Subject: Unmanned aircraft for patrol work

We patrol pipelines, power lines and dry forest on contract, and we build our own field equipment. Helicopter hours have become too dear, and our small hand-launched drones come home too soon. Please design us an electric fixed-wing reconnaissance drone of 4.7 m span. We would build 40 a year.

It carries a day camera and a thermal camera, held steady, that can turn all the way round and look straight down. Our first camera head will weigh about 5 kg. Rate its mount for 10 kg; we will balance and clear heavier heads ourselves. We need three hours in the air with a tenth of the charge left. Our chargers are 48 V. Allow up to 3 kW for the climb-out. With the first head it may weigh 50 kg at most, as two people lift it onto the rail.

Our catapult accelerates it at up to 15 g. The carriage pushes with two forks, 280 mm between centres, each on a 12 mm round pin, and has adjustable pads ahead of and behind them. In flight, allow for 3 g gusts. We have no runways. It must come down in a rough clearing 100 m across, even if the main supply has failed, and the cameras must not hit the ground. Expect light rain, dust, and 0 to 40 °C.

It travels by van: the fuselage in a 2.8 m rack, everything else in 1.7 m crates. Two people should have it ready in 20 minutes.

Without cameras, radio and autopilot, parts should cost under 18,000 euros per aircraft. We are a general sheet and machine shop. We lay no laminates, and hard moulds will not pay at this number.

The designer's answer:

The catapult loads this aircraft harder than the air does. I design for 45 kg at take-off, so 15 g means 45 × 9.81 × 15 = 6.6 kN, or 3.3 kN at each fork. A 3 g gust puts only 1.3 kN on the wing.

**Where seventeen kilograms of cells go**

I take about 1.1 m² of wing, which carries 45 kg at 27 m/s with a lift coefficient of 0.9. If lift is 16 times drag and 65% of the battery's power reaches the air, cruise takes 441 N / 16 × 27 / 0.65 = 1.15 kW, plus some 50 W for electronics. Three hours with a tenth left needs 4.0 kWh. One 48 V, 45 Ah module holds 2.16 kWh and lasts under two hours, so I need two.

Their cells weigh 8.4 kg a module. Both ahead of the wing would pull the balance far forward. I put one on each side of the spar, with their centres 135 mm from it, so they balance each other. A 1.2 kg reserve pack in the nose brings the centre of gravity to a quarter of the mean chord.

The camera ball goes under the belly ahead of the wing. A propeller in the nose would turn in its forward view and blow over the air-speed port, so the motor sits at the end of the tail boom. Open blades reach 275 mm from the axis, and the front launch rests stand only 139 mm below it. The blades therefore fold aft, and the motor starts after the launch.

**Landing on the back**

The ball hangs almost 70 mm below the belly, so a skid landing would land on the cameras. A retracting ball needs a lift, a door and height, and its pan drive already reaches almost to the back. I turn the aircraft over instead: a parachute leaves through the belly, and an airbag fills from the back. The two tail panels slope down 35 degrees, so they point up when it lies inverted.

With a drag coefficient of 1, a 20 m² canopy gives √(2 × 441 / (1.225 × 20)) = 6 m/s. That leaves 0.81 kJ to absorb, or 1.0 kJ at 50 kg. The 250-litre bag at 5 kPa offers 1.25 kJ.

A servo holds the belly hatch by a roller. The catch is curved about the servo's axis, so hatch load doesn't turn it. Two 24 N springs push the front edge out 30 mm and the wind opens the rest. The opening shock goes into a steel lever and a sear on its own stud, past the servo. After touchdown the sear swings away, and the canopy's own pull swings the lever open and frees it, so it can't drag the aircraft. The power board changes over to the nose pack if the main supply fails, and it feeds latches, release and blower. If the aileron and tail servos ran from the main batteries alone, the aircraft couldn't be steered to a clearing without those. So two more leads in the board's feed run back to the servos' converter, where diodes let the nose pack take over. With all four stalled and everything on the power board running, some 0.4 kW, its 48 V × 6 Ah = 0.29 kWh last about 40 minutes; a glide from 500 m, sinking at 27 / 16 = 1.7 m/s, takes five. Nearly empty, at 39 V, the pack gives 10 A for this; it is rated for 15 A.

**Pushing below the centre of gravity**

The wing joiner crosses the fuselage where the launch lugs would like to be, so they sit 48 mm under the thrust line, some 30 mm below the centre of gravity. The nose wants to rise. A rest under the boom frame, 512 mm behind the lugs, takes that with about 350 N. The lug's 12 mm pin sees 3.3 kN about 9 mm from its collar, or 175 MPa, so it is turned from 42CrMo4.

**A wing for 1.7 m crates**

A one-piece half wing is 2.2 m long, so I split it 1,030 mm from the centre line. At 3 g about 610 N acts outside the root, centred 0.95 m out: 580 N m. The joiner is a 36 × 26 × 5 tube in 7075. At its bolt hole the section modulus is about 2.8 cm³, which gives 210 MPa. It slides 300 mm into a 40 × 30 × 1.8 spar. Carbon spars would be lighter, but the price aim speaks for sawn tube.

The outer spar is 10 mm plate with a 26 mm high tongue. Here the launch governs: I estimate 120 N m bending the panel aft, so 120 / 0.433 cm³ = 277 MPa. The tongue stays solid, and pockets start further out.

**Skins without laminate**

The fuselage curves both ways, which rules out folded aluminium, and printing it would mean many joined sections. Polycarbonate sheet, 1.5 mm on the fuselage and 1.2 mm on the wing, is formed over simple tools and trimmed on the router. It is soft, so five plywood webs along each inner panel keep the skin from buckling. Shelves and most frames are laser-cut plywood, and tabs on the shelves locate them. Curved ledges, aileron ribs and hinge brackets are sintered in PA12, which needs no tool. The centre box is aluminium plate, bar and blocks, screwed together.

**Steadying the ball**

Pan and tilt each use the same direct-drive module, a 50 × 14 torque motor rated at 0.42 N m with a 0.55 N m peak. Without gears there is no backlash to spoil the picture, but there is no brake either. For a drum of about 2.8 kg at 15 g, the peak torque holds 0.55 / (2.8 × 147) = 1.3 mm of imbalance. It must be balanced better than that, or it swings to its stop pins.

Four silicone mounts of 8 N/mm carry the turret at 13 Hz, well under the propeller's 100 Hz. At launch they alone would give 23 mm, and the ball has a 7 mm gap. Four snubbers with 1.5 mm of side play and 2 mm upright stop it first.

**Surfaces and motor**

An aileron of 0.087 m² and 75 mm mean chord at 30 m/s, with a hinge coefficient of 0.3, needs about 1.1 N m; the servo is rated at 2 N m through equal 26 mm levers. The ruddervators need far less. I still use this servo in all seven places, latches included, for one spare and one price. The motor gives 3 N m continuously at 6,000 rpm, or 1.9 kW, and up to 5 N m for a short time; the climb's 3 kW takes 4.8 N m. A scoop cools the controller's fins; I estimate a 42 K rise at full power.

**Wiring, assembly, service**

The main power and signal looms run along opposite walls, and combs keep the three motor leads away from the tail linkage. The screwed skeleton, with trays and avionics in it, is bonded into the lower shell, then the upper shell closes it. Batteries go in through the back. The tail servos come out through the rear hatch. In the field the wing's plugs mate as the panels slide on, and eight screws hold wing and tail.

**Check against the brief**

- Span: met, 4.7 m.
- Van: met. The fuselage is 2.47 m long with its blades folded aft, and the outer panel, with its tongue, 1.52 m.
- Mass: to be weighed. I design for 45 kg, but my piece-by-piece estimate is 47.1 kg before wiring. That leaves 2.9 kg for the wiring, and launch loads rise with the mass.
- Cameras: turning all the way round and looking straight down are met; steadiness is to be tested. Ahead and astern the belly hides the window above about 34 degrees down. Please tell me if your patrols need to see further ahead; the ball would then have to hang lower.
- 10 kg mount: within the rubber mounts' rating of 2.5 kg each; a 15 g launch with such a head is to be tested. The extra 5 kg settles them 1.5 mm, leaving 0.5 mm of downward play, and moves the balance forward. A bump of under 0.2 g uses that play up, so such a head needs snubbers 1.5 mm shorter below their shoulders.
- Three hours: missed at 50 kg, otherwise to be tested. I estimate 3.2 at 45 kg, but a little under three at 50 kg: there it takes 1.32 kW × 3 h / 0.9 = 4.4 kWh even before the climb, and the modules hold 4.3. They need cells with more charge for the same weight and size, as the cases are full; how much more, and at what price, has to be worked out.
- 48 V: met if your chargers stop at 54.6 V, for 13 cells; please confirm. 3 kW: not continuously; the climb's 4.8 N m is within the motor's 5 N m peak, but how long it can last at 40 °C is to be worked out.
- Forks: met, with 12 mm pins whose middles are 279 mm apart.
- 15 g and 3 g: at 50 kg the lug's pin sees 195 MPa, the joiner 233 and the outer spar still 277. Hardened and tempered 42CrMo4 yields at about 750 MPa and 7075-T6 at about 500, so these sections hold one such load; fatigue has to be worked out. Behind the lug's collar, a 7.7 mm neck bending alone would see up to 2,000 MPa, and a bar in the lug's 4 mm hole can't tighten it enough to keep the collar seated. It needs an M16 thread with a 13.5 mm neck, which would see about 370 MPa. Bonds and skins are to be tested.
- Clearing: to be tested. Opened at 60 m in a 5 m/s wind, it drifts 50 m. Landing without main supply: to be tested; the nose pack steers for about 40 minutes, and the glide takes five. Cameras clear of the ground: to be tested.
- Rain, dust and 0 to 40 °C: to be tested. The hatches on the back lie on foam, but the belly hatch has no seal; it needs one that its springs can still open.
- Twenty minutes: to be tested.
- 40 a year: the only moulds are the simple ones that the skins are formed over, but the hours per aircraft aren't worked out yet.
- Price: not costed; the parts must be priced against your 18,000 euros. Sawn tube spars, one servo type, one gimbal drive, and aileron and tail skins that serve both sides all help it.

The model below still has the lugs' thin necks, the unsealed belly hatch, the snubbers for a 5 kg head and the 45 Ah cells; the cells hold up only the promise of three hours at full weight.

design.py (build123d, millimetres) builds the pieces and their assembly, and ends with product, the parts list, where each made piece names the folder of its shop programs. Its other words: bodies: what moves as one, the first standing still; joins: how the copies of a body hold; joints: a tree, each at 0 in the pose drawn; stops: copies that meet at the end of a range; loops: pins that close a linkage; cables: drawn only; order: each copy with the way it comes from, and how far; show: about six seconds of the product at work; stands: false if it is held, hung or bolted down; yearly: how many are made in a year; spec: the ratings, loads, sizes and flows of such a product; drives: what moves each axis; tools: tool points with their payload; balances: it walks, flies, swims or balances. Part 1 of 6:

FILE: design.py
"""Electric fixed-wing reconnaissance drone: pod, pusher propeller, downward V tail, belly camera ball."""

import math
from bisect import bisect
from functools import cache

from build123d import *

# Airframe pieces have their origin at the nose, on the thrust line: +x is the left wing, y runs aft, z is up.

# ---- Bonded construction
SHELL, SKIN = 1.5, 1.2
RIM, GLUE = 0.08, 0.12  # half the bond line between two skins; bond line under a skin
THIN_PLY, PLY, THICK_PLY = 3, 4, 6
TAB, TAB_PLAY, PRESS = 20, 0.25, 0.02
PILOT, M3_CLEAR = 2.3, 3.4  # for 2.9 tapping screws and for M3

# ---- Fuselage
HULL = [(0, 0), (10, 25), (60, 60), (120, 83), (200, 102), (300, 117), (420, 127), (560, 133), (720, 136), (900, 136), (1050, 132),
        (1220, 122), (1400, 106), (1580, 85), (1720, 66), (1830, 53), (1950, 44), (2080, 39), (2210, 36)]  # station, half width
NOSE_Y, BOOM_END = HULL[1][0], HULL[-1][0]
POD = (10, 420, 1200, 1750)  # the round nose fills out to the pod between the first two stations, and is round again at the last
BACK, BELLY, SQUARENESS, LEAN = -0.14, 0.27, 0.6, 0.035  # the pod's height and depth over its half width, its fullness and draft
STATIONS = [NOSE_Y, 14, 20, 28, 40, 56, 78, 106, 140, 185, 240, 300, *range(370, 2200, 70), BOOM_END]
HATCH_GAP, LEDGE, LEDGE_T, LEDGE_FLOOR, HATCH_R = 0.5, 8, 3, 20, 12
GASKET_T, GASKET_SQUEEZE, GASKET_IN = 1.5, 0.5, (0.8, 3.8)  # foam tape, and how far inside an opening's edge it lies
NOSE_HATCH = (240, 470, 140, 140)  # from, to, width in front and behind
TURRET_HATCH = (552, 700, 140, 140)
DORSAL_COVER = (776, 1284, 190, 190)
REAR_HATCH = (1350, 1670, 124, 108)
TAIL_HATCH, SCOOP_HATCH = (1800, 1880, 68, 68), (2003, 2100, 50, 50)  # over the tail horns, and over the motor's plugs
CHUTE_HATCH = (794, 1271, 190, 154)
CHUTE_COVER = (CHUTE_HATCH[0], CHUTE_HATCH[1] - 1.5, *CHUTE_HATCH[2:])  # a wider gap at the hinge
INLET, VENT = (120, 156, 44, 44), (1742, 1816, 56, 52)
GRILLE_R, GRILLE_LAP, GRILLE_RIM, VENT_BAR = 5, 5, 3, 14
FLANK_HOLES, FLANK_HOLE_D = [(122, 905), (115, 1030)], 8  # on each side under the wing; they vent the battery bay and the centre box
HATCH_BOSS, MAGNET_D, MAGNET_T, MAGNET_Z = 9, 6, 3, SHELL + GLUE
FRONT_MAGNET_X, REAR_MAGNET_X, SIDE_MAGNET_Y = (-56, 56), (-54, -18, 18, 54), 22  # the last, each way from the spar
SCREW_IN, MAGNET_IN, COVER_GRIP = 7.5, 8.5, (36, 14, 4.5)  # from an opening's edge; width, length and height
COVER_LATCH, COVER_SWING, COVER_HOOK, COVER_FOOT = (783.5, 80), 60, (6, 7), (84, 16, 3.5)  # the face and the axis of the latch's arm; the hook's thickness and width; its foot
LANYARD_EYE, LANYARD_AT = (36, 797, 104), (45, 38)  # on the cover, and in the front battery frame
AERIAL_X, AERIAL_Y = -8, 188
AERIAL_STUD, AERIAL_PAD, SAFETY_D, KEY_HOLE = 8, (48, 6.2), 20, 5
SAFETY_AT, MASTER_AT, CHARGE_AT = (0, 1314), (0, 518), (34, 1314)  # on the back
STATIC_Y, STATIC_Z, STATIC_STEM, TRAP, TRAP_Y = 330, 25, 11, (20, 38), 236  # static ports, and the pitot line's water trap
SCOOP_WALL, SCOOP_LAP = 2, 10  # a scoop's mouth lies so far ahead of its opening
MOTOR_SCOOP, CONTROLLER_SCOOP = (2040, 2076, 32, 24), (1395, 1418, 34, 21)  # the opening's ends and width, and the mouth's height
LAUNCH_REST, LAUNCH_REST_Z = (99, 113, 779, 799), -139  # the pads beside the hatch's front corners
REAR_REST = (30, 30, 1.2)  # under the boom frame: width, length, and height at its front edge

# ---- Frames: front face, thickness, top edge (None: a full ring)
NOSE_FRAME, TURRET_FRAME = (215, PLY, None), (486, THICK_PLY, None)
FRONT_FRAME, REAR_FRAME = (786, THICK_PLY, 46), (1268, THICK_PLY, 44)
FORE_WING_FRAME, AFT_WING_FRAME = (998, 4, 68), (1058, 4, 68)
BOOM_FRAME, TAIL_FRAME, MOTOR_FRAME = (1540, PLY, 34), (1890, PLY, None), (1990, PLY, None)
LONGERON_W, LONGERON_END = 14, 1765
SHELF_Z, DECK_Z, AFT_SHELF_Z = -90, 20, -44  # undersides
SHELF_TABS, DECK_TABS, AFT_TABS = (-40, 40), (-60, 60), (-32, 32)
GROMMET_AT, GROMMET_D = (100, 39), 20  # the looms' way through the wing frames

# ---- Wing
ROOT_X, SEAM_X, TIP_X, HALF_SPAN = 150, 1030, 2220, 2350
LEADING_Y, TIP_SWEEP = 920, 83
ROOT_TRAIL, SEAM_TRAIL, TIP_TRAIL = 1218, 1188, 1130
ROOT_THICK, SEAM_THICK, TIP_THICK, CAMBER = 42, 40, 15, 0.28
TIP_PIECE = [(2220, 1003, 1130, 15, 0), (2250, 1009, 1129, 14, -1), (2280, 1019, 1128, 12.5, -5), (2305, 1032, 1129, 11, -10),
             (2325, 1048, 1130, 9, -16), (2340, 1068, 1130, 6.5, -21), (2350, 1094, 1127, 3.5, -25)]  # x, leading and trailing edge, thickness, droop
STRIP_X, STRIP_W, STRIP_T = 1530, 80, 0.4  # erosion strip on the leading edge
JOINT_GAP, COVE, SPIGOT = 0.2, 5, 8
SPAR_Y, SPAR_Z, AILERON_Y, INCIDENCE = 1030, 1, 1092, 4  # the wing is rigged nose up about its spar
SPAR_BOX, JOINER, JOINER_REACH = (40, 30, 1.8, 3), (36, 26, 5, 3), 300  # telescoping tube, precision drawn to 0.1: width, height, wall, corner
JOINER_Z, SOCKET_PLAY = SPAR_Z + (SPAR_BOX[1] - JOINER[1]) / 2 - SPAR_BOX[2], 0.4  # the bolts draw joiner and tongue against the spar's top wall
JOINER_NOSE, JOINER_TAPER = 12, 4  # the lead-in at each end
OUTER_SPAR_T, TONGUE, SPAR_CAP, SPAR_WEB = 10, 200, 3, 1.5
SHOE_L, SHOE_X, SHOE_LEAD, SHOE_W, SHOE_BOND = 24, (850, 1014), 30, 12.7, 0.15  # the shoes that fill the tongue out to the inner spar's walls are bonded in a gauge
INNER_RIBS, NOSE_RIBS = (450, 750), (1400, 1700, 2000)
WEB_T, LOOM_HOLE, LOOM_Y = 2, 14, (956, 952)
INNER_WEBS = (972, SPAR_Y - SPAR_BOX[0] / 2 - GLUE - WEB_T, SPAR_Y + SPAR_BOX[0] / 2 + GLUE, 1090, 1135)
WING_BOLT_X, PANEL_BOLT_X = 200, 900
ROOT_DOWEL_Y, SEAM_DOWEL_Y, ROOT_PLUG, SEAM_PLUG, PLUG_D = 1140, 1064, (962, 9), (946, 4), 12
SERVO_RIB_END, AILERON_X, MID_HINGE_X, HINGE_WIRE, HINGE_TUBE, WEB_Y = 1044, 1046, 1634, 3, (4, 0.4), 1074
DOOR, DOOR_T, DOOR_R = (1035, 1114, 954, 1022), 2, 4
DOOR_SCREWS = [(x, y) for x in (1040, 1109) for y in (966, 1012)]
OUTER_X, AILERON_END = SEAM_X + 2 * JOINT_GAP, TIP_X - 2
WING_STATIONS = [1200, 1370, 1540, 1710, 1880, 2050]

# ---- Tail: x runs out along a panel from the boom's axis
ANHEDRAL, STUB_X, FIN_X, FIN_TIP = 35, 80, 605, 625
FIN_LEAD, FIN_TIP_LEAD, FIN_TRAIL = 1765, 1806, 1882
FIN_THICK, FIN_TIP_THICK, RUDDER_Y = 18, 11, 1846
TAIL_ROD, TAIL_ROD_Y, TAIL_ROD_X, TAIL_PIN_Y, TAIL_LOCK_X = 12, 1806, (10, 190), 1783, 68
TORQUE_ROD, TORQUE_X, RUDDER_X, FIN_WEB_Y, FIN_WEB_T = 5, (18, 615), (87, 603), 1834, 3

# ---- Servos and linkages
SERVO_L, SERVO_W, SERVO_UP, SERVO_DOWN, SERVO_AXIS, SERVO_EAR = 40, 20, 10, 26.7, 10, 2.5  # standard 40 x 20 case
SERVO_HOLES = [(x, y) for x in (-34, 14) for y in (-5, 5)]  # 48 x 10 pattern
LEAD_NOTCH, LEAD_Z = (4, 4), -22  # the way for a servo's lead as it goes into its window
SPLINE_D, SPLINE_TOP, ARM, ARM_T, ARM_FACE = 5.9, 15.4, 26, 4, 16.9  # 25-tooth spline and its arm
BALL_W, EYE_REACH, EYE_THREAD, ROD_RELIEF = 6, 21, 8, (2.3, 2)  # M3 ball end
AILERON_LINK, TAIL_LINK, HORN_T, TAIL_HORN_T, TAIL_HORN_X = 114, 240, 4, 6, 19
CRADLE_X, CRADLE_Y, CRADLE_Z, CRADLE_LUG, SEAT_BOSS, SEAT_TOP = 37, (1578, 1654), -25, (14, 5.5), (10, 1.5), -44  # a tail cradle's screws and lugs; the bosses that they sit on, and their spigots

# ---- Centre box, batteries and recovery
BOX_Y = (FORE_WING_FRAME[0] + FORE_WING_FRAME[1], AFT_WING_FRAME[0])
BOX_L = BOX_Y[1] - BOX_Y[0]
BLOCK_X, BLOCK_T, BLOCK_Z, BLOCK_SCREW_Z = 104, 14, (-72, 24), (-64, -24)
LUG_Z, LUG_L, LUG_COLLAR, LUG_THREAD = -48, 30, 22, 10
BAR, BAR_X, BAR_SCREW_Y, BAR_TAP, END_TAP = 12, 52, 11, 11.5, 13
BATTERY, BATTERY_WALL, BATTERY_LID, BATTERY_Z = (170, 205, 138), 2.5, 3, -72
CELLS, CELL, CELL_TABS, CELL_PAD_T, END_PLATE_T = 13, (162, 13, 122), (32, 56, 4), 2.4, 2.5  # the tabs' reach from the middle and their height; a pad's free thickness
CASE_RIM, LID_RAIL, PACKER_T, LINER, MANAGEMENT = (6.8, 9.5), (58, 82, 8), 3, (180, 100, 2), (60, 150, 7)  # width and depth; the rails' reach from the middle and their depth
LID_SCREW_X, LID_SEAT, LIFT_CORD = 45, 2, (79, 42)  # the lid is thinner under its end screws; the lifting cords are potted in it
LID_EAR_Y, LID_EAR_L, LID_EAR_PLAY, LID_PILOT_DEPTH = 33, 11, 0.7, 8  # the ears for the lid's side screws, and their play in the dorsal ledges; the pilots are blind
LID_EAR_X = BATTERY[0] / 2 - BATTERY_WALL + CASE_RIM[0]
LID_GASKET, CASE_VENT, CASE_VENT_AT = (1.5, 1, 0.7), (4, 12, 0.3), (44, 60)  # width, free and fitted thickness; the hole and the membrane over it
POWER_SOCKET, POWER_NOSE, POWER_PLUG_L, POWER_PITCH, POWER_LEAD = (11, 21, 21), (8, 18, 10), 28, 11, 6.5  # XT90, with 8 mm2 leads; the plug's length is with its sheath
SOLDER_CUP, BATTERY_SOCKET, HOOD_WALL, HOOD_END = (6.5, 9), (-71, -46), 1.5, -94  # the XT90's cups; its mouth on the lid, and the hood over it
STRAP, BUCKLE = (25, 1.2), (8, 32, 28)
BATTERY_OFFSET = BOX_L / 2 + FORE_WING_FRAME[1] + 0.5 + BATTERY[1] / 2
TRAY_T, TRAY_R, TRAY_RAIL, TRAY_LIP, TRAY_BOLT_X, TRAY_BOLT_Z = 1.5, 1.5, 26, 15, 70, -82
TRAY = (BATTERY[0] + 2 * TRAY_T + 0.8, FORE_WING_FRAME[0] - sum(FRONT_FRAME[:2]))
BAG_TRAY, BAG_TRAY_T, BAG_TRAY_Z, BAG, BLOWER_Y = (126, 400, 22), 2, 68, (92, 300, 32), 1192
BATTEN, BAG_FLANGE_T, BATTEN_STUD_Y = (11, 224, 4), 1.5, (56, 104)  # the strips that clamp the airbag's sewn flange
NOSE_BATTERY, NOSE_BATTERY_Z, HOLSTER_WALL, KEEPER, KEEPER_X = (76, 130, 70), 14, 2.5, (116, 24, 3), 50
BAY_X, BAY_Z, PACK, PACK_TOP, PACK_WAIST = 96, -89, (826, 1250, 177, 143), -76.5, (988, 1080)  # the parachute's bay, and its bag of 5.1 litres
HATCH_PIVOT, HATCH_SWING, NECK_W, NECK_R, NECK_ANGLE = (1290, -133), 40, 40, (27, 35), 20
HATCH_PIN, KEEL_T, KEEL_RIBS, FOOT_END, FOOT_Z = (5, 60), 6, (930, 1090, 1253), 1226, -133
NECK_SCREWS = [(-12, 1234), (12, 1234)]
CATCH_SCREWS = [(-82, 810), (82, 810)]
CATCH_BEAM, KICK_X = (89, 10, 9), 56  # half width, half length and thickness
KICK_WIRE, KICK_D, KICK_COILS, KICK_FREE, KICK_FITTED = 1.4, 18, 9, 60, 30  # 24 N each
LATCH_Z, LATCH_SWING, ROLLER_D, ROLLER_W, ROLLER_SPACER = -100, 75, 10, 4, 2
LEVER_PIVOT, LEVER_Y, LEVER_T, LEVER_L, LEVER_R, LEVER_SWING = (-9, -33), 1007, 6, 51, 6, 90
RELEASE_AT, RELEASE_SWING, RELEASE_SCREWS = (40, -68), 60, [(-14, 11), (0, 11)]
SEAR_R, SEAR_W, SEAR_BORE, SEAR_GAP, SEAR_JOURNAL = 31, 15, 8, 0.8, 4.6  # the servo's arm holds the sear clear of its stud's shoulder
FAIRLEAD, FAIRLEAD_Z, FAIRLEAD_D, FAIRLEAD_R, FAIRLEAD_SCREW_X = (40, -15, 5), -95, 18, 8, 13  # width, underside and top about its screws
FAIRLEAD_TONGUE, FAIRLEAD_LIP = 7, (6.5, 0.4)  # how far the frames reach below its screws; the length of its lip, and the lip's gap to the front frame
RELEASE_MOUNT_SCREWS = [(RELEASE_AT[0] + x, RELEASE_AT[1] + 16) for x in (-24, 4)]

# ---- Camera turret: its pieces have their origin at the ball's centre, or on a motor's mounting face
BALL_AT, BALL_R, BALL_WALL, BALL_GAP, LOOK_DOWN = (0, 626, -114), 125, 2, 7, 41
WINDOW_D, WINDOW_SEAT, WINDOW_T = 44, 48, 4
TILT_UP, TILT_DOWN = 10, 110  # from the horizon
DRUM_X, YOKE_X, YOKE_T, YOKE_W, YOKE_HUB = 70, 72, 10, 44, 68
BRIDGE_Z, BRIDGE_T, BRIDGE_SCREW_Y, PAN_FACE = 128, 12, 14, 182
BEARING, MOTOR_D, MOTOR_BORE, STACK, STACK_Z = (30, 42, 7), 50, 26, 14, 7.5  # 71806 bearing; frameless motor 50 x 14
PAN_BEARING, PAN_SPACER, PILOT_L = (30, 47, 9), 8, 3  # two 71906 back to back: 2.6 kN each at a 15 g launch
PAN_SEAT = -PILOT_L - 2 * PAN_BEARING[2] - PAN_SPACER
WAVE_SPRING, WAVE_GAP = (38, 41.6, 0.4, 1.5), 1.2  # bore, outside, strip and free height; its room behind the idle bearing
HOUSING_D, HOUSING_L, HOUSING_PCD, BOARD_T, CAP_T = 62, 28, 56, 1.6, 6
DRIVE_BOARD_D, DRIVE_BOARD_HOLE, DRIVE_PLUG_Y, PHASE_PADS_Y = HOUSING_D + 2, 14, 20, -21
ENCODER, ENCODER_TOP, SENSOR_R = (18, 34), 26.7, 13.5  # the sensor lies 0.4 over the ring's two tracks
PAN_PCD, SHAFT_PCD, TRUNNION_SCREW, TRUNNION_DOWEL, DOWEL_DEPTH, STOP_R = 76, 42, 23, 14.5, 6, 45
DRUM_SIDE, DRUM_RIM, STOP_TRACK, STOP_SLOT = 3, 3.5, (12, 5.5), (4.6, 2.5)  # side wall, gasket land; width and depth of the stop's backing and of its blind slot
TRUNNION_NECK, O_RING, O_GROOVE, TRUNNION_BORE, BLIND_BORE, TILT_LEAD = 34, (32, 1.5), (-14.5, -12.5), 16, 36, 3.5
CHEEK_SCREWS = [(-14, 62), (14, 62)]
BREATHER_AT, BREATHER, DESICCANT = (26, -64), (12, 1.5, 10, 17, 6), (36, 14)  # in the drum's sides, under the cheeks; thread, pitch and length, flats and height of the head
BENCH, CAMERA, CAMERA_Z = (120, 184, 8), (50, 56), 32
DRUM_SCREWS = [(x, z) for x in (-46, 46) for z in (-76, 76)]
CAMERA_SCREWS = [(x, z) for x in (-32, 32) for z in (-20, 20)]
SPLITTER_SCREWS, PROCESSOR_SCREWS = [(-35, 0), (35, 0)], [(-22, -77), (22, -77)]
MOUNT_T, MOUNT_ARM, DAMPER, DAMPER_XY, DECK_HOLE = 6, 36, 15, (80, 70), 186  # the dampers are drawn as the weight sets them
MOUNT_Z = DECK_Z + THICK_PLY + DAMPER
SNUBBER_XY, SNUBBER_D, SNUBBER_NECK, SNUBBER_PLAY = (80, 98), 18, 8.5, (1.5, 2)  # sideways and upright; the ball then moves 5.5 mm at most
BUSH_HOLE, BUSH_LIP = 14, 1.5  # the rubber bush that meets a snubber
SHOULDER, SEAT, JOURNAL, BEARING_BORE, PAN_BORE = STACK_Z - 2, MOTOR_BORE - 0.03, BEARING[0] + 0.01, BEARING[1] + 0.02, PAN_BEARING[1] - PRESS
ROTOR_TOP, SHAFT_TOP = SHOULDER + STACK + 4, HOUSING_L - 1
ROTOR_SEAT = [(SEAT, SHOULDER), (SEAT, ROTOR_TOP), (ENCODER[0] - 0.03, ROTOR_TOP), (ENCODER[0] - 0.03, SHAFT_TOP)]
BONDED_JOURNAL, SEAL = BEARING[0] - 0.03, (35, 45)  # lip seal 35 x 45 x 4
PILOT_D = BEARING_BORE - 0.03
MOTOR_HOUSING = [(39, -PILOT_L), (PILOT_D, -PILOT_L), (PILOT_D, 0), (HOUSING_D, 0), (HOUSING_D, HOUSING_L), (50.05, HOUSING_L), (50.05, STACK_Z), (47.6, STACK_Z), (47.6, 2.5), (39, 2.5)]  # diameter, height
BEARING_CAP = [(38, WAVE_GAP - PILOT_L), (PILOT_D, WAVE_GAP - PILOT_L), (PILOT_D, 0), (HOUSING_D, 0), (HOUSING_D, 3), (20, 3), (20, 1), (38, 1)]
PAN_FLANGE, SHAFT_FLANGE = (PAN_SEAT - 6, PAN_SEAT + 2), BRIDGE_Z + BRIDGE_T - PAN_FACE
PAN_HOUSING = [(SEAL[1], PAN_FLANGE[0]), *((88, z) for z in PAN_FLANGE), (HOUSING_D, PAN_FLANGE[1]), (HOUSING_D, 0), (PAN_BORE, 0), (PAN_BORE, PAN_SEAT),
               (BEARING_BORE, PAN_SEAT), (BEARING_BORE, PAN_SEAT - 2), (SEAL[1], PAN_SEAT - 2)]
INNER_SPACER, OUTER_SPACER, CLAMP_RING = (30.05, SEAL[0], PAN_SPACER), (BEARING_BORE, PAN_BORE - 0.05, PAN_SPACER), (BEARING_BORE, PAN_BORE - 0.03, PILOT_L)
RELIEF_D, RELIEF_Z = 28.4, (-5, -2.5)  # behind the ring nut's M30 x 1 thread
PAN_SHAFT = [(12, SHAFT_FLANGE - 3), (21.98, SHAFT_FLANGE - 3), (21.98, SHAFT_FLANGE), (56, SHAFT_FLANGE), (56, SHAFT_FLANGE + 5), (SEAL[0], SHAFT_FLANGE + 5), (SEAL[0], PAN_SEAT),
             (JOURNAL, PAN_SEAT), (JOURNAL, RELIEF_Z[0]), *((RELIEF_D, z) for z in RELIEF_Z), (30, RELIEF_Z[1]),
             (30, SHOULDER), *ROTOR_SEAT, (14, SHAFT_TOP), (14, 11.5), (12, 11.5)]
TRUNNION = [(21.96, -24), (21.96, -22), (60, -22), (60, -18), (TRUNNION_NECK, -18), (TRUNNION_NECK, -YOKE_T), (BONDED_JOURNAL, -YOKE_T)]
DRIVE_TRUNNION = [(0, -24), *TRUNNION, (BONDED_JOURNAL, SHOULDER), *ROTOR_SEAT, (0, SHAFT_TOP)]
IDLE_TRUNNION = [(TRUNNION_BORE, -24), *TRUNNION, (BONDED_JOURNAL, -1), (TRUNNION_BORE, -1)]

# ---- Avionics
AVIONICS_TRAY, AVIONICS_Y, AVIONICS_DAMPERS = (110, 206, 3), 355, [(x, y) for x in (-44, 44) for y in (-94, 94)]
AVIONICS_Z = SHELF_Z + PLY + DAMPER + AVIONICS_TRAY[2]
AUTOPILOT, AUTOPILOT_Y = (80, 44, 22), 292
POWER_BOARD, POWER_BOARD_Y, STANDOFF = (120, 120), 381, 8
POWER_BOARD_HOLES = [(x, y) for x in (-48, 48) for y in (-54, 54)]
POWER_PLUGS = {"feed": (-32, 52), "blower": (-16, 52), "pan drive": (14, 52), "radio": (32, 52), "turret": (50, 11), "autopilot": (50, -11),
               "release": (32, -52), "latch": (14, -52), "reserve": (-32, -52), "master": (-40, 0)}
RADIO, RADIO_Z, GNSS_AT, COMPASS_AT, DIPOLE_AT = (84, 56, 22), -14, (-48, 757), (22, 508), (-78, 56)
DISTRIBUTOR, DISTRIBUTOR_AT, CONTROLLER, CONTROLLER_AT = (64, 130, 32), (-26, 1440), (40, 96, 24), (29, 1440)  # under the rear hatch
FINS, FIN_SIZE, DUCT_WALL, DUCT_PLAY = 9, (1.2, 76, 18), 1.5, 0.3  # the controller's heat sink: a fin's thickness, length and height

# ---- Propulsion
HUB_Y, HUB, FOLD_X, PROP_R, BLADE_ROOT = 2235, (18, 20), 45, 275, 8
SPINNER_D, SPINNER_Y = 70, (2216, 2285)  # the motor's cooling air leaves between boom and spinner
BLADE = [(20, 12, 7.6, 0), (45, 30, 7, 36), (80, 42, 5.5, 27), (125, 41, 4.2, 21), (170, 33, 3, 17), (210, 21, 2, 14), (PROP_R - FOLD_X, 8, 1.2, 13)]  # from the pivot, chord, thickness, pitch
OUTRUNNER, MOTOR_Y, SHAFT_D, MOTOR_PCD = (59, 74), 2138, 10, 32
FIREWALL_D, FIREWALL_L, FIREWALL_WEB, FIREWALL_SCREW_Z, SLEEVE_L = 67, 14, 5, 9, 26
COOLING_PCD, COOLING_D, PHASE_LEAD, PHASE_PLUG = 46, 12, 6.5, (9, 14, 6, 10)  # 8 mm2 leads; body and pin of their plugs
PHASE_PORTS = [(x, CONTROLLER[1] / 2, 12) for x in (-12, 0, 12)]
PHASE_Z, PHASE_LANES, PHASE_SOCKET_X, PHASE_SOCKET = 12, (-9, 0, 9), (-11, 0, 11), (24, 15)  # the leads' way down the boom; a socket's length, and how far it stands behind its frame
COMB, COMB_SLOT, COMB_T = (30, 6), (6.6, 5.8), 4  # width, and height over the leads; a lead's seat and the lips that it is pushed past

DATUM_Z = 363  # the thrust line over the tail tips
ADD, CUT, KEEP = Mode.ADD, Mode.SUBTRACT, Mode.INTERSECT
X, Y, Z = Vector(1, 0, 0), Vector(0, 1, 0), Vector(0, 0, 1)
SIDES = (1, -1)  # left and right, or upper and lower
RIG = Pos(0, SPAR_Y, SPAR_Z) * Rot(-INCIDENCE, 0, 0) * Pos(0, -SPAR_Y, -SPAR_Z)  # the wing's pieces are drawn level, and placed by this


# ======== Features

def facing(at, way, across=None):
    """A place whose z points along way."""
    return Plane(origin=at, x_dir=across, z_dir=way).location


def block(x0, x1, y0, y1, z0, z1, mode=ADD, r=0):
    """A box between limits, its upright corners rounded by r."""
    box = Solid.make_box(abs(x1 - x0), abs(y1 - y0), abs(z1 - z0), Plane((min(x0, x1), min(y0, y1), min(z0, z1))))
    add(box.fillet(r, box.edges().filter_by(Axis.Z)) if r else box, mode=mode)


def rod(d, at, way, length, mode=ADD):
    add(Solid.make_cylinder(d / 2, length, Plane(origin=at, z_dir=way)), mode=mode)


def bore(d, at, way, length):
    rod(d, at, way, length, CUT)


def mouth(d, at, way, size=0.4):
    """The lead-in chamfer of a hole."""
    add(Solid.make_cone(d / 2 + size, d / 2, size, Plane(origin=at, z_dir=way)), mode=CUT)


def holes(d, points):
    with Locations(*points):
        Circle(d / 2, mode=CUT)


def window(x0, x1, y0, y1, r, mode=CUT):
    with Locations(((x0 + x1) / 2, (y0 + y1) / 2)):
        RectangleRounded(abs(x1 - x0), abs(y1 - y0), r, mode=mode) if r else Rectangle(abs(x1 - x0), abs(y1 - y0), mode=mode)


def circle_of(pcd, count=4, first=45):
    return [(pcd / 2 * math.cos(math.radians(a)), pcd / 2 * math.sin(math.radians(a))) for a in (first + k * 360 / count for k in range(count))]


def arcs(points):
    """A fair line of arcs through an odd number of points."""
    edges = []
    for a, b, c in zip(points[::2], points[1::2], points[2::2]):
        a, b, c = Vector(a), Vector(b), Vector(c)
        straight = (b - a).cross(c - a).length / (c - a).length < 0.02
        edges.append(Edge.make_line(a, c) if straight else Edge.make_three_point_arc(a, b, c))
    return edges


def closed(*runs):
    """Runs of edges, joined end to end by straight lines where they leave a gap."""
    edges = []
    for run, after in zip(runs, runs[1:] + runs[:1]):
        edges += run
        if (run[-1] @ 1 - after[0] @ 0).length > 1e-4:
            edges.append(Edge.make_line(run[-1] @ 1, after[0] @ 0))
    return Wire(edges)


def backward(run):
    return [edge.reversed() for edge in run[::-1]]


def sheet(wire):
    """A face in the sketch plane that looks up."""
    face = Face(wire)
    return face if face.normal_at().Z > 0 else -face


def eased(outline, size=0.4):
    """A turned outline (diameter, height) with its outside corners chamfered."""
    points, result = [Vector(d / 2, z) for d, z in outline], []
    for a, b, c in zip(points[-1:] + points, points, points[1:] + points[:1]):
        into, out = (b - a).normalized(), (c - b).normalized()
        result += [b - into * size, b + out * size] if into.cross(out).Z > 0.9 and b.X > 1.1 else [b]
    return [(round(2 * p.X, 3), round(p.Y, 3)) for p in result]


def turned(outline):
    with BuildSketch(Plane.XZ) as section:
        add(sheet(Wire.make_polygon([(d / 2, z) for d, z in outline])))
    revolve(section.sketch, Axis.Z)


def ring(inner, outer, z0, z1, edge=0.3):
    turned(eased([(inner, z0), (outer, z0), (outer, z1), (inner, z1)], edge))


def mirrored(make):
    with BuildPart() as part:
        add(mirror(make(), Plane.YZ, mode=Mode.PRIVATE))
    return part.part


# ======== Lofted surfaces. A curve function gives one side of a section, at a depth under the surface.

@cache
def layer(curve, stations, side, outer, inner):
    """What lies between two depths on one side of a surface."""
    return Solid.make_loft([closed(curve(s, side, outer), backward(curve(s, side, inner))) for s in stations])


@cache
def whole(curve, stations, depth=0):
    """All that lies deeper than depth."""
    return Solid.make_loft([closed(curve(s, 1, depth, 0), backward(curve(s, -1, depth, 0))) for s in stations])


@cache
def hull_bends():
    """Second derivatives of the batten through the squares of the half widths."""
    ys, values = [y for y, _ in HULL], [w * w for _, w in HULL]
    factors, bends = [0], [0]
    for i in range(1, len(ys) - 1):
        before, after = ys[i] - ys[i - 1], ys[i + 1] - ys[i]
        pivot = 2 * (before + after) - before * factors[-1]
        factors.append(after / pivot)
        bends.append((6 * ((values[i + 1] - values[i]) / after - (values[i] - values[i - 1]) / before) - before * bends[-1]) / pivot)
    bends.append(0)
    for i in range(len(ys) - 2, 0, -1):
        bends[i] -= factors[i] * bends[i + 1]
    return bends


def half_width(y):
    k = min(max(bisect([s for s, _ in HULL], y) - 1, 0), len(HULL) - 2)
    (y0, w0), (y1, w1), bends = HULL[k], HULL[k + 1], hull_bends()
    t = (y - y0) / (y1 - y0)
    return math.sqrt((1 - t) * w0 ** 2 + t * w1 ** 2 + (((1 - t) ** 3 - (1 - t)) * bends[k] + (t ** 3 - t) * bends[k + 1]) * (y1 - y0) ** 2 / 6)


def hull_point(y, turn, side, depth=0):
    """On the upper (1) or lower (-1) shell at station y; turn runs from the left seam (0) to the right one (pi)."""
    def surface(y, turn):
        rise, fall = (min(max((y - a) / (b - a), 0), 1) for a, b in (POD[:2], POD[2:]))
        pod = rise * rise * (3 - 2 * rise) * (1 - fall * fall * (3 - 2 * fall))
        w, n, c, s = half_width(y), 2 + SQUARENESS * pod, math.cos(turn), math.sin(turn)
        r = (abs(c) ** n + abs(s) ** n) ** (-1 / n)
        z = w * (1 + pod * (BACK if side > 0 else BELLY)) * r * s
        return Vector((w - LEAN * pod * z) * r * c, y, side * z)
    point = surface(y, turn)
    if not depth:
        return point
    along = surface(y, turn + 1e-4) - surface(y, turn - 1e-4)
    outward = Vector(along.Z, 0, -along.X).normalized() * side
    slope = (surface(y + 0.05, turn) - surface(y - 0.05, turn)).dot(outward) * 10
    return point - outward * depth * math.hypot(1, slope)


def solve(test, low, high):
    """Where test changes from true to false."""
    for _ in range(24):
        middle = (low + high) / 2
        low, high = (middle, high) if test(middle) else (low, middle)
    return low


def hull_at(x, y, side, depth=0):
    return hull_point(y, solve(lambda t: hull_point(y, t, side, depth).X > x, 0, math.pi), side, depth)


def hull_x(y, z, depth):
    side = 1 if z >= 0 else -1
    return hull_point(y, solve(lambda t: abs(hull_point(y, t, side, depth).Z) < abs(z), 0, math.pi / 2), side, depth).X


@cache
def on_hull(x, y, side):
    """A place on the shell, its z pointing out and its x aft."""
    aft, across = hull_at(x, y + 1, side) - hull_at(x, y - 1, side), hull_at(x + 1, y, side) - hull_at(x - 1, y, side)
    return facing(hull_at(x, y, side), across.cross(aft) * side, aft)


def hull(y, side, depth, rim=RIM):
    points = [hull_point(y, k * math.pi / 16, side, depth) for k in range(17)]
    for k in (0, -1):
        points[k] = Vector(points[k].X, y, side * rim)
    ways = [(hull_point(y, t + 1e-3, side, depth) - hull_point(y, t, side, depth)) * (math.pi / 16e-3) for t in (0, math.pi - 1e-3)]
    return [Edge.make_spline(points, ways, parameters=list(range(17)), scale=False)]


def stations_round(y0, y1):
    first, last = bisect(STATIONS, y0), bisect(STATIONS, y1)
    return tuple(STATIONS[max(first - 3, 0):last + 3])


def hull_layer(side, outer, inner, y0=NOSE_Y, y1=BOOM_END):
    return layer(hull, stations_round(y0, y1), side, outer, inner)


def hull_room(depth, y0, y1):
    return whole(hull, stations_round(y0, y1), depth)


def between(a, b, t):
    return a + (b - a) * t


def wing_plan(x):
    """Leading edge, trailing edge, thickness, camber and droop of a section."""
    if x <= SEAM_X:
        t = (x - ROOT_X) / (SEAM_X - ROOT_X)
        return LEADING_Y, between(ROOT_TRAIL, SEAM_TRAIL, t), between(ROOT_THICK, SEAM_THICK, t), CAMBER, 0
    t = (x - SEAM_X) / (TIP_X - SEAM_X)
    return LEADING_Y + TIP_SWEEP * t ** 2.5, between(SEAM_TRAIL, TIP_TRAIL, t), between(SEAM_THICK, TIP_THICK, t), CAMBER, 0


def tip_plan(x):
    _, lead, trail, thick, droop = min(TIP_PIECE, key=lambda row: abs(row[0] - x))
    return lead, trail, thick, CAMBER, droop


def fin_plan(x):
    t = (x - STUB_X) / (FIN_TIP - STUB_X)
    return between(FIN_LEAD, FIN_TIP_LEAD, t), FIN_TRAIL, between(FIN_THICK, FIN_TIP_THICK, t), 0, 0


def foil_point(plan, x, v, side, depth=0):
    """On the aerofoil, at the fraction v * v of the chord."""
    lead, trail, thick, camber, droop = plan(x)
    def surface(v):
        u = v * v
        half = thick * v * (1 - u) * (1.42 - 0.38 * u) + (SKIN + RIM) * u
        return Vector(x, lead + u * (trail - SKIN - lead), droop + side * half + camber * (trail - lead) * u * max(1 - u / 0.68, 0) ** 3)
    along = (surface(v + 1e-4) - surface(v - 1e-4)).normalized()
    return surface(v) + Vector(0, along.Z, -along.Y) * side * depth


def foil_at(plan, x, y, side, depth=0):
    return foil_point(plan, x, solve(lambda v: foil_point(plan, x, v, side, depth).Y < y, 0, 1), side, depth)


def foil_points(plan, x, side, depth, end=None, rim=0):
    last = solve(lambda v: foil_point(plan, x, v, side, depth).Y < end, 0, 1) if end else 1
    points = [foil_point(plan, x, last * k / 16, side, depth) for k in range(17)]
    points[0] += Z * side * rim
    points[-1] = Vector(x, end, points[-1].Z) if end else Vector(x, points[-1].Y, side * rim) if depth else points[-1]
    return points


@cache
def foil(plan, end=None):
    """The curve function of an aerofoil, whole or cut off at the station end."""
    def curve(x, side, depth, rim=RIM):
        points = foil_points(plan, x, side, depth, end, rim)
        run = [Edge.make_spline(points, parameters=list(range(17)))]
        return run if end or depth else run + [Edge.make_line(points[-1], (x, plan(x)[1], plan(x)[4] + side * rim))]
    return curve


@cache
def flap(plan, hinge):
    """The curve function of a control surface: a round nose about the hinge, and a straight wedge."""
    def curve(x, side, depth, rim=RIM):
        radius, reach = foil_at(plan, x, hinge, 1).Z * 0.99, plan(x)[1] - SKIN - hinge
        tangent = math.atan2(SKIN + RIM, reach) + math.acos(radius / math.hypot(reach, SKIN + RIM))
        nose = [Vector(x, hinge + (radius - depth) * math.cos(a), side * (radius - depth) * math.sin(a))
                for a in (math.pi - math.asin(rim / (radius - depth)), 0.75 * math.pi, tangent)]
        if depth > SKIN:
            edge = nose[-1] + Vector(0, math.sin(tangent), -side * math.cos(tangent)) * (abs(nose[-1].Z) - 1) / math.cos(tangent)
        else:
            edge = Vector(x, hinge + reach - depth * math.cos(tangent), side * (SKIN + RIM - depth))
        run = [Edge.make_three_point_arc(*nose), Edge.make_line(nose[-1], edge)]
        return run if depth else run + [Edge.make_line(edge, (x, plan(x)[1], side * rim))]
    return curve


@cache
def under_wing(x, y):
    """A place on the left wing's lower skin, its z pointing out."""
    aft = foil_at(wing_plan, x, y + 1, -1) - foil_at(wing_plan, x, y - 1, -1)
    across = foil_at(wing_plan, x + 1, y, -1) - foil_at(wing_plan, x - 1, y, -1)
    return facing(foil_at(wing_plan, x, y, -1), aft.cross(across), aft)


def point_of(place, along=0):
    return (place * Pos(0, 0, along)).position


def way_of(place):
    return point_of(place, 1) - place.position


def rigged(places):
    return [RIG * place for place in places]


def on_wing(*point):
    return (RIG * Pos(*point)).position


def flip(v, side):
    """A point or direction on the left, carried to either side."""
    return Vector(side * Vector(v).X, Vector(v).Y, Vector(v).Z)


def both_sides(places):
    return [facing(flip(p.position, side), flip(way_of(p), side)) for side in SIDES for p in places]


UNDER_SHELL, UNDER_SKIN = SHELL + GLUE, SKIN + GLUE
WING, WING_BOX, AILERON = foil(wing_plan), foil(wing_plan, AILERON_Y - COVE), flap(wing_plan, AILERON_Y)
FIN, FIN_BOX, RUDDER = foil(fin_plan), foil(fin_plan, RUDDER_Y - COVE), flap(fin_plan, RUDDER_Y)
INNER_SKIN = (WING, (ROOT_X + JOINT_GAP, SEAM_X))
OUTER_SKIN = (WING_BOX, (OUTER_X, *WING_STATIONS, TIP_X - JOINT_GAP))
AILERON_SKIN = (AILERON, (AILERON_X + HORN_T + GLUE, *WING_STATIONS, AILERON_END))
FIN_SKIN = (FIN_BOX, (STUB_X + JOINT_GAP, 255, 430, FIN_X - JOINT_GAP))
RUDDER_SKIN = (RUDDER, (RUDDER_X[0], 255, 430, RUDDER_X[1]))
PANELS = (Rot(0, ANHEDRAL, 0), Rot(0, 180 - ANHEDRAL, 0))  # the two tail panels
WING_AFT, WING_UP = way_of(RIG * Rot(-90, 0, 0)), way_of(RIG)


# ======== Fuselage shells and hatches

def opening(hatch, grow=0, r=HATCH_R):
    """The outline of a hatch, seen from above."""
    y0, y1, w0, w1 = hatch
    y0, y1, x0, x1 = y0 - grow, y1 + grow, w0 / 2 + grow, w1 / 2 + grow
    face = sheet(Wire.make_polygon([(-x0, y0), (x0, y0), (x1, y1), (-x1, y1)]))
    return face.fillet_2d(r + grow, face.vertices())


def through(face, side, mode):
    add(Solid.extrude(face, Z * side * 200), mode=mode)


def ball_opening():
    """Where the belly clears the ball and its way in from below."""
    reach, points = BALL_R + BALL_GAP, []
    def inside(r, a):
        z = hull_at(r * math.cos(a), BALL_AT[1] + r * math.sin(a), -1).Z
        return math.hypot(r, max(z - BALL_AT[2], 0)) < reach
    for a in (math.radians(d) for d in range(-90, 91, 6)):
        r = solve(lambda r: inside(r, a), 100, reach + 0.01)
        points.append((r * math.cos(a), BALL_AT[1] + r * math.sin(a)))
    return sheet(closed(arcs(points), arcs([(-x, y) for x, y in points[::-1]])))


def hatch_screws(hatch):
    y0, y1, w0, w1 = hatch
    spots = [(w0 / 2 - 18, y0 + SCREW_IN), (w1 / 2 - 18, y1 - SCREW_IN)] + [((w0 + w1) / 4 - SCREW_IN, (y0 + y1) / 2)] * (y1 - y0 > 200)
    return [on_hull(side * x, y, 1) for x, y in spots for side in SIDES]


def magnet_places():
    """From the front to the rear: along the cover's front end, on its sides between the batteries, and along its rear end.
    The ten pairs pull 85 N, of which the soft gasket takes 16; once the latch is open, 1.7 kPa in the airbag lifts the cover."""
    y0, y1, width, _ = DORSAL_COVER
    sides = (MAGNET_IN - width / 2, width / 2 - MAGNET_IN)
    return [on_hull(x, y, 1) for y, row in ((y0 + MAGNET_IN, FRONT_MAGNET_X), (SPAR_Y - SIDE_MAGNET_Y, sides), (SPAR_Y + SIDE_MAGNET_Y, sides), (y1 - MAGNET_IN, REAR_MAGNET_X)) for x in row]


def firewall_screws(depth=UNDER_SHELL):
    """Their heads pass the shell and bear on the sleeve."""
    y = MOTOR_Y - FIREWALL_SCREW_Z
    return [facing((x, y, z), (x, 0, z)) for x, z in circle_of(2 * (half_width(y - 2) - depth))]


def static_ports():
    return both_sides([on_hull(hull_x(STATIC_Y, STATIC_Z, 0), STATIC_Y, 1)])


def shell_holes(side):
    """Diameter and place of each drilled hole in a shell."""
    result = [(8.5, p) for p in firewall_screws(0) if p.position.Z * side > 0]
    if side > 0:
        _, y, z = on_wing(0, *ROOT_PLUG)
        result += [(SAFETY_D + 0.5, on_hull(*at, 1)) for at in (SAFETY_AT, MASTER_AT, CHARGE_AT)] + [(PITOT_BARB + 0.2, p) for p in static_ports()]
        return result + [(8, p) for p in both_sides([facing((hull_x(y, z, 0), y, z), X)])]
    result += [(AERIAL_STUD + 0.5, on_hull(AERIAL_X, AERIAL_Y, -1))]
    result += [(FLANK_HOLE_D, on_hull(s * x, y, -1)) for x, y in FLANK_HOLES for s in SIDES]
    result += [(LUG_COLLAR + 1, p) for p in both_sides([facing((hull_x(SPAR_Y, LUG_Z, 0), SPAR_Y, LUG_Z), X)])]
    result += [(d, panel * facing((half_width(y), y, 0), X)) for panel in PANELS for d, y in ((TAIL_ROD + 1, TAIL_ROD_Y), (TORQUE_ROD + 2, RUDDER_Y))]
    depth = math.sqrt(half_width(RUDDER_Y) ** 2 - (TAIL_HORN_X + TAIL_HORN_T / 2) ** 2)
    return result + [(KEY_HOLE, p) for p in both_sides([PANELS[0] * facing((TAIL_HORN_X + TAIL_HORN_T / 2, RUDDER_Y, -depth), -Z)])]


def shell_openings(side):
    if side > 0:
        return [opening(hatch) for hatch in (NOSE_HATCH, TURRET_HATCH, DORSAL_COVER, REAR_HATCH, TAIL_HATCH, SCOOP_HATCH)]
    return [opening(CHUTE_HATCH), ball_opening(), opening(INLET, r=GRILLE_R), opening(VENT, r=GRILLE_R)]


JOINER_NOTCH = (JOINER[0] + 4, JOINER[1] + 4)


def shell(side):
    with BuildPart() as part:
        add(hull_layer(side, 0, SHELL))
        for face in shell_openings(side):
            through(face, side, CUT)
        block(-150, 150, SPAR_Y - JOINER_NOTCH[0] / 2, SPAR_Y + JOINER_NOTCH[0] / 2, SPAR_Z - JOINER_NOTCH[1] / 2, SPAR_Z + JOINER_NOTCH[1] / 2, CUT)
        for d, place in shell_holes(side):
            bore(d, point_of(place, 4), -way_of(place), 10)
    return part.part


def make_upper_shell():
    return shell(1)


def make_lower_shell():
    return shell(-1)


def cover(hatch, side, screws=()):
    with BuildPart() as part:
        add(hull_layer(side, 0, SHELL, *hatch[:2]))
        through(opening(hatch, -HATCH_GAP), side, KEEP)
        for d, place in screws:
            bore(d, point_of(place, 2), -way_of(place), 6)
    return part.part


def screwed_cover(hatch):
    return cover(hatch, 1, [(M3_CLEAR, place) for place in hatch_screws(hatch)])


def make_nose_hatch():
    return screwed_cover(NOSE_HATCH)


def make_turret_hatch():
    return screwed_cover(TURRET_HATCH)


def scooped_cover(hatch, x, scoop):
    """A screwed cover with an opening, and over that a hood whose mouth faces the wind."""
    y0, y1, width, height = scoop
    mouth_y, base, top = y0 - SCOOP_LAP, hull_at(x + width / 2 + SCOOP_WALL, y1, 1, SHELL).Z, hull_at(x, y0, 1).Z + height
    with BuildPart() as part:
        for wall, mode in ((SCOOP_WALL, ADD), (0, CUT)):
            with BuildSketch(Plane.YZ.offset(x)):
                with Locations((mouth_y, base)):
                    Ellipse(y1 - mouth_y + 1 + wall, top - base + wall)
                window(mouth_y - (0 if wall else 5), y1 + 10, base, 200, 0, KEEP)
            extrude(amount=width / 2 + wall, both=True, mode=mode)
        add(hull_room(SHELL / 2, *hatch[:2]), mode=CUT)
        add(screwed_cover(hatch) - Solid.extrude(Pos(x, 0) * opening((y0, y1 - 2, width - 1, width - 1), r=3), Z * 200))
    return part.part


def make_rear_hatch():
    """Its scoop of 700 mm2 stands over the motor controller's duct."""
    return scooped_cover(REAR_HATCH, CONTROLLER_AT[0], CONTROLLER_SCOOP)


def make_tail_hatch():
    """A key reaches the screws of both tail horns through its opening."""
    return screwed_cover(TAIL_HATCH)


def make_motor_scoop():
    """Its mouth is 800 mm2; the motor frame keeps the air from going forward. It comes off to unplug the motor."""
    return scooped_cover(SCOOP_HATCH, 0, MOTOR_SCOOP)


def make_dorsal_cover():
    return cover(DORSAL_COVER, 1)


def catch_screws():
    return [on_hull(x, y, -1) for x, y in CATCH_SCREWS]


def neck_screws():
    return [on_hull(x, y, -1) for x, y in NECK_SCREWS]


def chute_holes():
    return [(M3_CLEAR, place) for place in catch_screws()] + [(3.8, place) for place in neck_screws()]


def make_parachute_hatch():
    return cover(CHUTE_COVER, -1, chute_holes())


def hull_patch(side, outer, inner, x0, x1, y0, y1):
    """What lies between two depths, within a rectangle seen from above."""
    return hull_layer(side, outer, inner, y0, y1) & Solid.make_box(x1 - x0, y1 - y0, 400, Plane((x0, y0, -200)))


def make_cover_catch():
    """The latch's roller holds the cover's front edge down by this hook, so that the wind cannot peel it off. A ramp draws the cover shut, and then the lip curves about the latch's axis.
    Once the roller has swung aside, nothing of the cover lies under the ledge."""
    (face, axis), (thick, stem), (width, length, foot), (x, y, z) = COVER_LATCH, COVER_HOOK, COVER_FOOT, LANYARD_EYE
    front, lip, back = face + ROLLER_SPACER - 0.5, ARM - ROLLER_D / 2 - 0.02, -ROLLER_D / 2 - 1.5
    with BuildPart() as part:
        with BuildSketch(Plane.XZ.offset(-front)):
            with Locations((0, axis)):
                Circle(lip)
            Polygon((back, axis + 12), (10, axis + 12), (10, axis + 16), (2, axis + lip + 0.2), (back, axis + lip + 0.2), align=None, mode=KEEP)
            window(back - stem, back, axis + 12, 130, 0, ADD)
        extrude(amount=-thick)
        block(x, x + 5, y - 4, y + 3, z - 4, 130)
        add(hull_room(UNDER_SHELL + 1, front, front + length), mode=KEEP)
        add(hull_patch(1, UNDER_SHELL, UNDER_SHELL + foot, -width / 2, width / 2, front, front + length))
        bore(2.5, LANYARD_EYE, X, 5)
    return part.part


COVER_SERVO = facing((0, COVER_LATCH[0] - ARM_FACE, COVER_LATCH[1]), Y, -X)

def make_latch_mount():
    """Hangs the cover's latch servo from the upper shell."""
    depth, ears = 14, COVER_SERVO.position.Y
    with BuildPart() as part:
        with Locations(COVER_SERVO):
            block(-40, 20, -13, 60, -depth, 0, r=3)
            block(-34, 14, 16, 27, -depth, 0, CUT, 4)
            servo_pocket()
        add(hull_room(UNDER_SHELL + 1, ears - depth, ears), mode=KEEP)
        add(hull_patch(1, UNDER_SHELL, UNDER_SHELL + 2.5, -26, 46, ears - 2 * depth, ears))
    return part.part


def make_cover_grip():
    """A ramp on the cover's rear end, undercut for the fingertips."""
    (width, length, height), end = COVER_GRIP, DORSAL_COVER[1] - 2
    top = hull_at(0, end, 1).Z + height
    with BuildPart() as part:
        with BuildSketch(Plane.YZ):
            Polygon((end - length, top - 8), (end - 5, top - 8), (end - 5, top - 1.5), (end, top - 1.5), (end, top), (end - 5, top), (end - length, top - 1.5), align=None)
        extrude(amount=width / 2, both=True)
        add(hull_room(-GLUE, end - length, end), mode=CUT)
    return part.part


def gasket_strip(hatch, grow=0):
    outer, inner = GASKET_IN
    strip = opening(hatch, grow - outer) - opening(hatch, -grow - inner)
    return hull_layer(1, SHELL - GASKET_SQUEEZE, SHELL - GASKET_SQUEEZE + GASKET_T + grow / 4, *hatch[:2]) & Solid.extrude(strip, Z * 200)


def gasket(hatch):
    """Drawn at its free thickness."""
    with BuildPart() as part:
        add(gasket_strip(hatch))
    return part.part


def ledge_ring(hatch, screws=()):
    """With a pad at each screw."""
    with BuildSketch(mode=Mode.PRIVATE) as outline:
        add(opening(hatch, LEDGE) - opening(hatch, -LEDGE))
        for place in screws:
            with Locations(tuple(point_of(place, -UNDER_SHELL))[:2]):
                Circle(HATCH_BOSS / 2 + 1)
    add(hull_layer(1, UNDER_SHELL, UNDER_SHELL + LEDGE_T, *hatch[:2]))
    add(Solid.extrude(Pos(0, 0, LEDGE_FLOOR) * outline.face(), Z * 200), mode=KEEP)


def screwed_ledge(hatch):
    with BuildPart() as part:
        ledge_ring(hatch, hatch_screws(hatch))
        add(gasket_strip(hatch, 0.1), mode=CUT)
        for place in hatch_screws(hatch):
            rod(HATCH_BOSS, point_of(place, -3), -way_of(place), 6.2)
            bore(4, place.position, -way_of(place), 8)
    return part.part


def make_nose_ledge():
    return screwed_ledge(NOSE_HATCH)


def make_turret_ledge():
    return screwed_ledge(TURRET_HATCH)


def make_rear_ledge():
    return screwed_ledge(REAR_HATCH)


def make_tail_ledge():
    return screwed_ledge(TAIL_HATCH)


def make_scoop_ledge():
    return screwed_ledge(SCOOP_HATCH)


def dorsal_ledge(end):
    """The half ahead of (-1) or behind (1) the spar, with pockets for both magnets of each pair. Its lip is cut back where a battery's ears pass."""
    x, y, reach = LID_EAR_X + LID_EAR_PLAY, SPAR_Y + end * BATTERY_OFFSET, LID_EAR_Y + LID_EAR_L
    with BuildPart() as part:
        ledge_ring(DORSAL_COVER)
        add(gasket_strip(DORSAL_COVER, 0.1), mode=CUT)
        block(-x, x, y - reach, y + reach, 0, 200, CUT, 2)
        block(-150, 150, SPAR_Y + end * 0.1, SPAR_Y + end * 300, 0, 200, KEEP)
        for place in (p for p in magnet_places() if (p.position.Y - SPAR_Y) * end > 0):
            rod(MAGNET_D + 4, point_of(place, -3), -way_of(place), 6.2)
            bore(MAGNET_D + 0.1, place.position, -way_of(place), MAGNET_Z + 2 * MAGNET_T)
            floor = place * Pos(0, 0, -MAGNET_Z - MAGNET_T) * Face(Wire.make_circle(MAGNET_D / 2 + 0.8))
            bore(MAGNET_D + 1.6, place.position, -way_of(place), MAGNET_Z + MAGNET_T)
            if way_of(place).Z < 0.95:
                add(Solid.extrude(Pos(0, 0, 0.05) * floor, Z * 10), mode=CUT)  # so that the cover lifts straight off
    return part.part


def make_front_dorsal_ledge():
    return dorsal_ledge(-1)


def make_rear_dorsal_ledge():
    return dorsal_ledge(1)


def grille(hatch, slots, bar):
    """A flush grille with a bonding flange inside the belly."""
    y0, y1, w0, w1 = hatch
    pitch = (y1 - y0 - 2 * GRILLE_RIM + bar) / slots
    with BuildPart() as part:
        add(hull_layer(-1, UNDER_SHELL, UNDER_SHELL + 2, y0, y1))
        through(opening(hatch, GRILLE_LAP, GRILLE_R), -1, KEEP)
        add(hull_layer(-1, 0, UNDER_SHELL + 1, y0, y1) & Solid.extrude(opening(hatch, -0.3, GRILLE_R), Z * -200))
        for front in (y0 + GRILLE_RIM + k * pitch for k in range(slots)):
            block(GRILLE_RIM - w1 / 2, w1 / 2 - GRILLE_RIM, front, front + pitch - bar, -200, 0, CUT, (pitch - bar) / 4)
    return part.part


def make_inlet_grille():
    return grille(INLET, 4, GRILLE_RIM)


def make_vent_grille():
    return grille(VENT, 2, VENT_BAR)


def make_left_launch_rest():
    """Stands on the carriage until the stroke begins, as the centre of gravity lies ahead of the lugs: 35 N each."""
    with BuildPart() as part:
        block(*LAUNCH_REST, LAUNCH_REST_Z, -100, r=4)
        add(hull_room(-GLUE, *LAUNCH_REST[2:]), mode=CUT)
    return part.part


def make_right_launch_rest():
    return mirrored(make_left_launch_rest)


def make_rear_launch_rest():
    """The lugs push below the centre of gravity, so the nose wants to rise. This wedge stands on the carriage behind them, and takes that moment into the boom frame: 350 N."""
    (width, length, height), y = REAR_REST, BOOM_FRAME[0] + BOOM_FRAME[1] / 2
    with BuildPart() as part:
        block(-width / 2, width / 2, y - length / 2, y + length / 2, hull_at(0, y - length / 2, -1).Z - height, -60, r=4)
        add(hull_room(-GLUE, y - length, y + length), mode=CUT)
    return part.part


def make_aerial_pad():
    """Spreads a knock on the aerial over the belly, and gives its nut a flat seat."""
    place, (size, seat) = on_hull(AERIAL_X, AERIAL_Y, -1), AERIAL_PAD
    with BuildPart() as part:
        add(hull_layer(-1, UNDER_SHELL, UNDER_SHELL + 4, AERIAL_Y - size / 2, AERIAL_Y + size / 2))
        rod(size, point_of(place, 5), -way_of(place), 30, KEEP)
        rod(16, point_of(place, -3), -way_of(place), seat - 3)
        bore(AERIAL_STUD + 0.5, place.position, -way_of(place), 10)
    return part.part


PITOT_BARB, PITOT_BORE, PITOT_STEM = 5, 2.5, 14  # for 5 mm hose


def pitot_outline():
    spigot = round(2 * hull_point(NOSE_Y, 0, 1, SHELL).X - 0.6, 1)
    dome = [(round(2 * half_width(y), 2), round(NOSE_Y - y, 2)) for y in (NOSE_Y - GLUE, 8, 6, 4, 2.5, 1.3, 0.5, 0.1)]
    return [(PITOT_BORE, -PITOT_STEM), (PITOT_BARB - 0.6, -PITOT_STEM), (PITOT_BARB + 0.4, 3 - PITOT_STEM), (PITOT_BARB + 0.4, -3), (spigot - 1, -3), (spigot, -2.5), (spigot, GLUE),
            *dome, (PITOT_BORE, dome[-1][1])]


def make_pitot_nose():
    with BuildPart() as part:
        turned(pitot_outline())
    return part.part


STATIC_PORT = [(1.5, -STATIC_STEM), (PITOT_BARB - 0.6, -STATIC_STEM), (PITOT_BARB, 2 - STATIC_STEM), (PITOT_BARB, 0), (12, 0), (12, 0.3), (10, 0.8), (1.5, 0.8)]


def make_static_port():
    with BuildPart() as part:
        turned(STATIC_PORT)
    return part.part


# ======== Frames, longerons and shelves, drawn flat

def frame_place(frame):
    return facing((0, frame[0] + frame[1], 0), -Y, X)


def frame_outline(frame, depth=UNDER_SHELL):
    runs = []
    for side in SIDES:
        points = [min((hull_point(y, k * math.pi / 24, side, depth) for y in (frame[0], frame[0] + frame[1])), key=lambda p: math.hypot(p.X, p.Z)) for k in range(25)]
        runs.append(arcs([(p.X, p.Z if 0 < k < 24 else 0) for k, p in enumerate(points)]))
    return sheet(closed(runs[0], backward(runs[1])))


def longeron_x(y):
    return hull_x(y, THICK_PLY / 2, UNDER_SHELL)


def frame_blank(frame, longerons=True):
    y, thickness, top = frame
    add(frame_outline(frame))
    if top:
        window(-150, 150, top, 150, 0)
    if longerons:
        inner = min(longeron_x(y), longeron_x(y + thickness)) - LONGERON_W - 0.1
        for side in SIDES:
            window(side * inner, side * 150, -(THICK_PLY + TAB_PLAY) / 2, (THICK_PLY + TAB_PLAY) / 2, 0)


def tab_slots(tabs, z, thickness):
    for x in tabs:
        window(x - (TAB + TAB_PLAY) / 2, x + (TAB + TAB_PLAY) / 2, z - TAB_PLAY / 2, z + thickness + TAB_PLAY / 2, 0)


def ear_holes(size, at=(0, 0), lengthwise=False):
    """The four screws of a box with mounting flanges."""
    along, across = (size[1], size[0]) if lengthwise else size[:2]
    spots = [(a * (along / 2 + 4), b * (across / 2 - 6)) for a in SIDES for b in SIDES]
    return [(at[0] + (v if lengthwise else u), at[1] + (u if lengthwise else v)) for u, v in spots]


TRAY_BOLTS = [(side * TRAY_BOLT_X, TRAY_BOLT_Z) for side in SIDES]
KEEPER_SCREWS = [(side * KEEPER_X, NOSE_BATTERY_Z) for side in SIDES]


def holster_room(grow=0):
    """The nose battery's way, seen from ahead."""
    x, z = (size / 2 + 0.5 + grow for size in NOSE_BATTERY[::2])
    return -x, x, NOSE_BATTERY_Z - z, NOSE_BATTERY_Z + z


def make_nose_frame():
    with BuildPart() as part:
        with BuildSketch():
            frame_blank(NOSE_FRAME)
            window(*holster_room(), 3)
            window(-56, 56, -76, -38, 14)
            holes(4.5, KEEPER_SCREWS)
            tab_slots(SHELF_TABS, SHELF_Z, PLY)
        extrude(amount=NOSE_FRAME[1])
    return part.part


def make_turret_frame():
    with BuildPart() as part:
        with BuildSketch():
            frame_blank(TURRET_FRAME)
            window(-64, 64, 40, 86, 22)
            window(-60, 60, -136, -102, 16)
            for side in SIDES:
                window(side * 62, side * 100, -58, -12, 12)
                window(side * 84, side * 114, 8, 18, 4)
            tab_slots(SHELF_TABS, SHELF_Z, PLY)
            tab_slots(DECK_TABS, DECK_Z, THICK_PLY)
            holes(M3_CLEAR, ear_holes(RADIO, (0, RADIO_Z)))
        extrude(amount=TURRET_FRAME[1])
    return part.part


def servo_window():
    window(SERVO_AXIS - SERVO_L - 0.3, SERVO_AXIS + 0.3, -SERVO_W / 2 - 0.3, SERVO_W / 2 + 0.3, 0)
    window(0, SERVO_AXIS + LEAD_NOTCH[0], -LEAD_NOTCH[1] / 2, LEAD_NOTCH[1] / 2, 0)
    holes(M3_CLEAR, SERVO_HOLES)


def make_front_battery_frame():
    with BuildPart() as part:
        with BuildSketch():
            frame_blank(FRONT_FRAME)
            window(-70, 70, -58, 4, 20)
            with Locations(Pos(0, LATCH_Z) * Rot(0, 0, 180)):
                servo_window()
            holes(M3_CLEAR, [LANYARD_AT])
            for side in SIDES:
                window(side * 88, side * 118, 8, 18, 4)
            tab_slots(DECK_TABS, DECK_Z, THICK_PLY)
            holes(4.5, TRAY_BOLTS)
        extrude(amount=FRONT_FRAME[1])
    return part.part
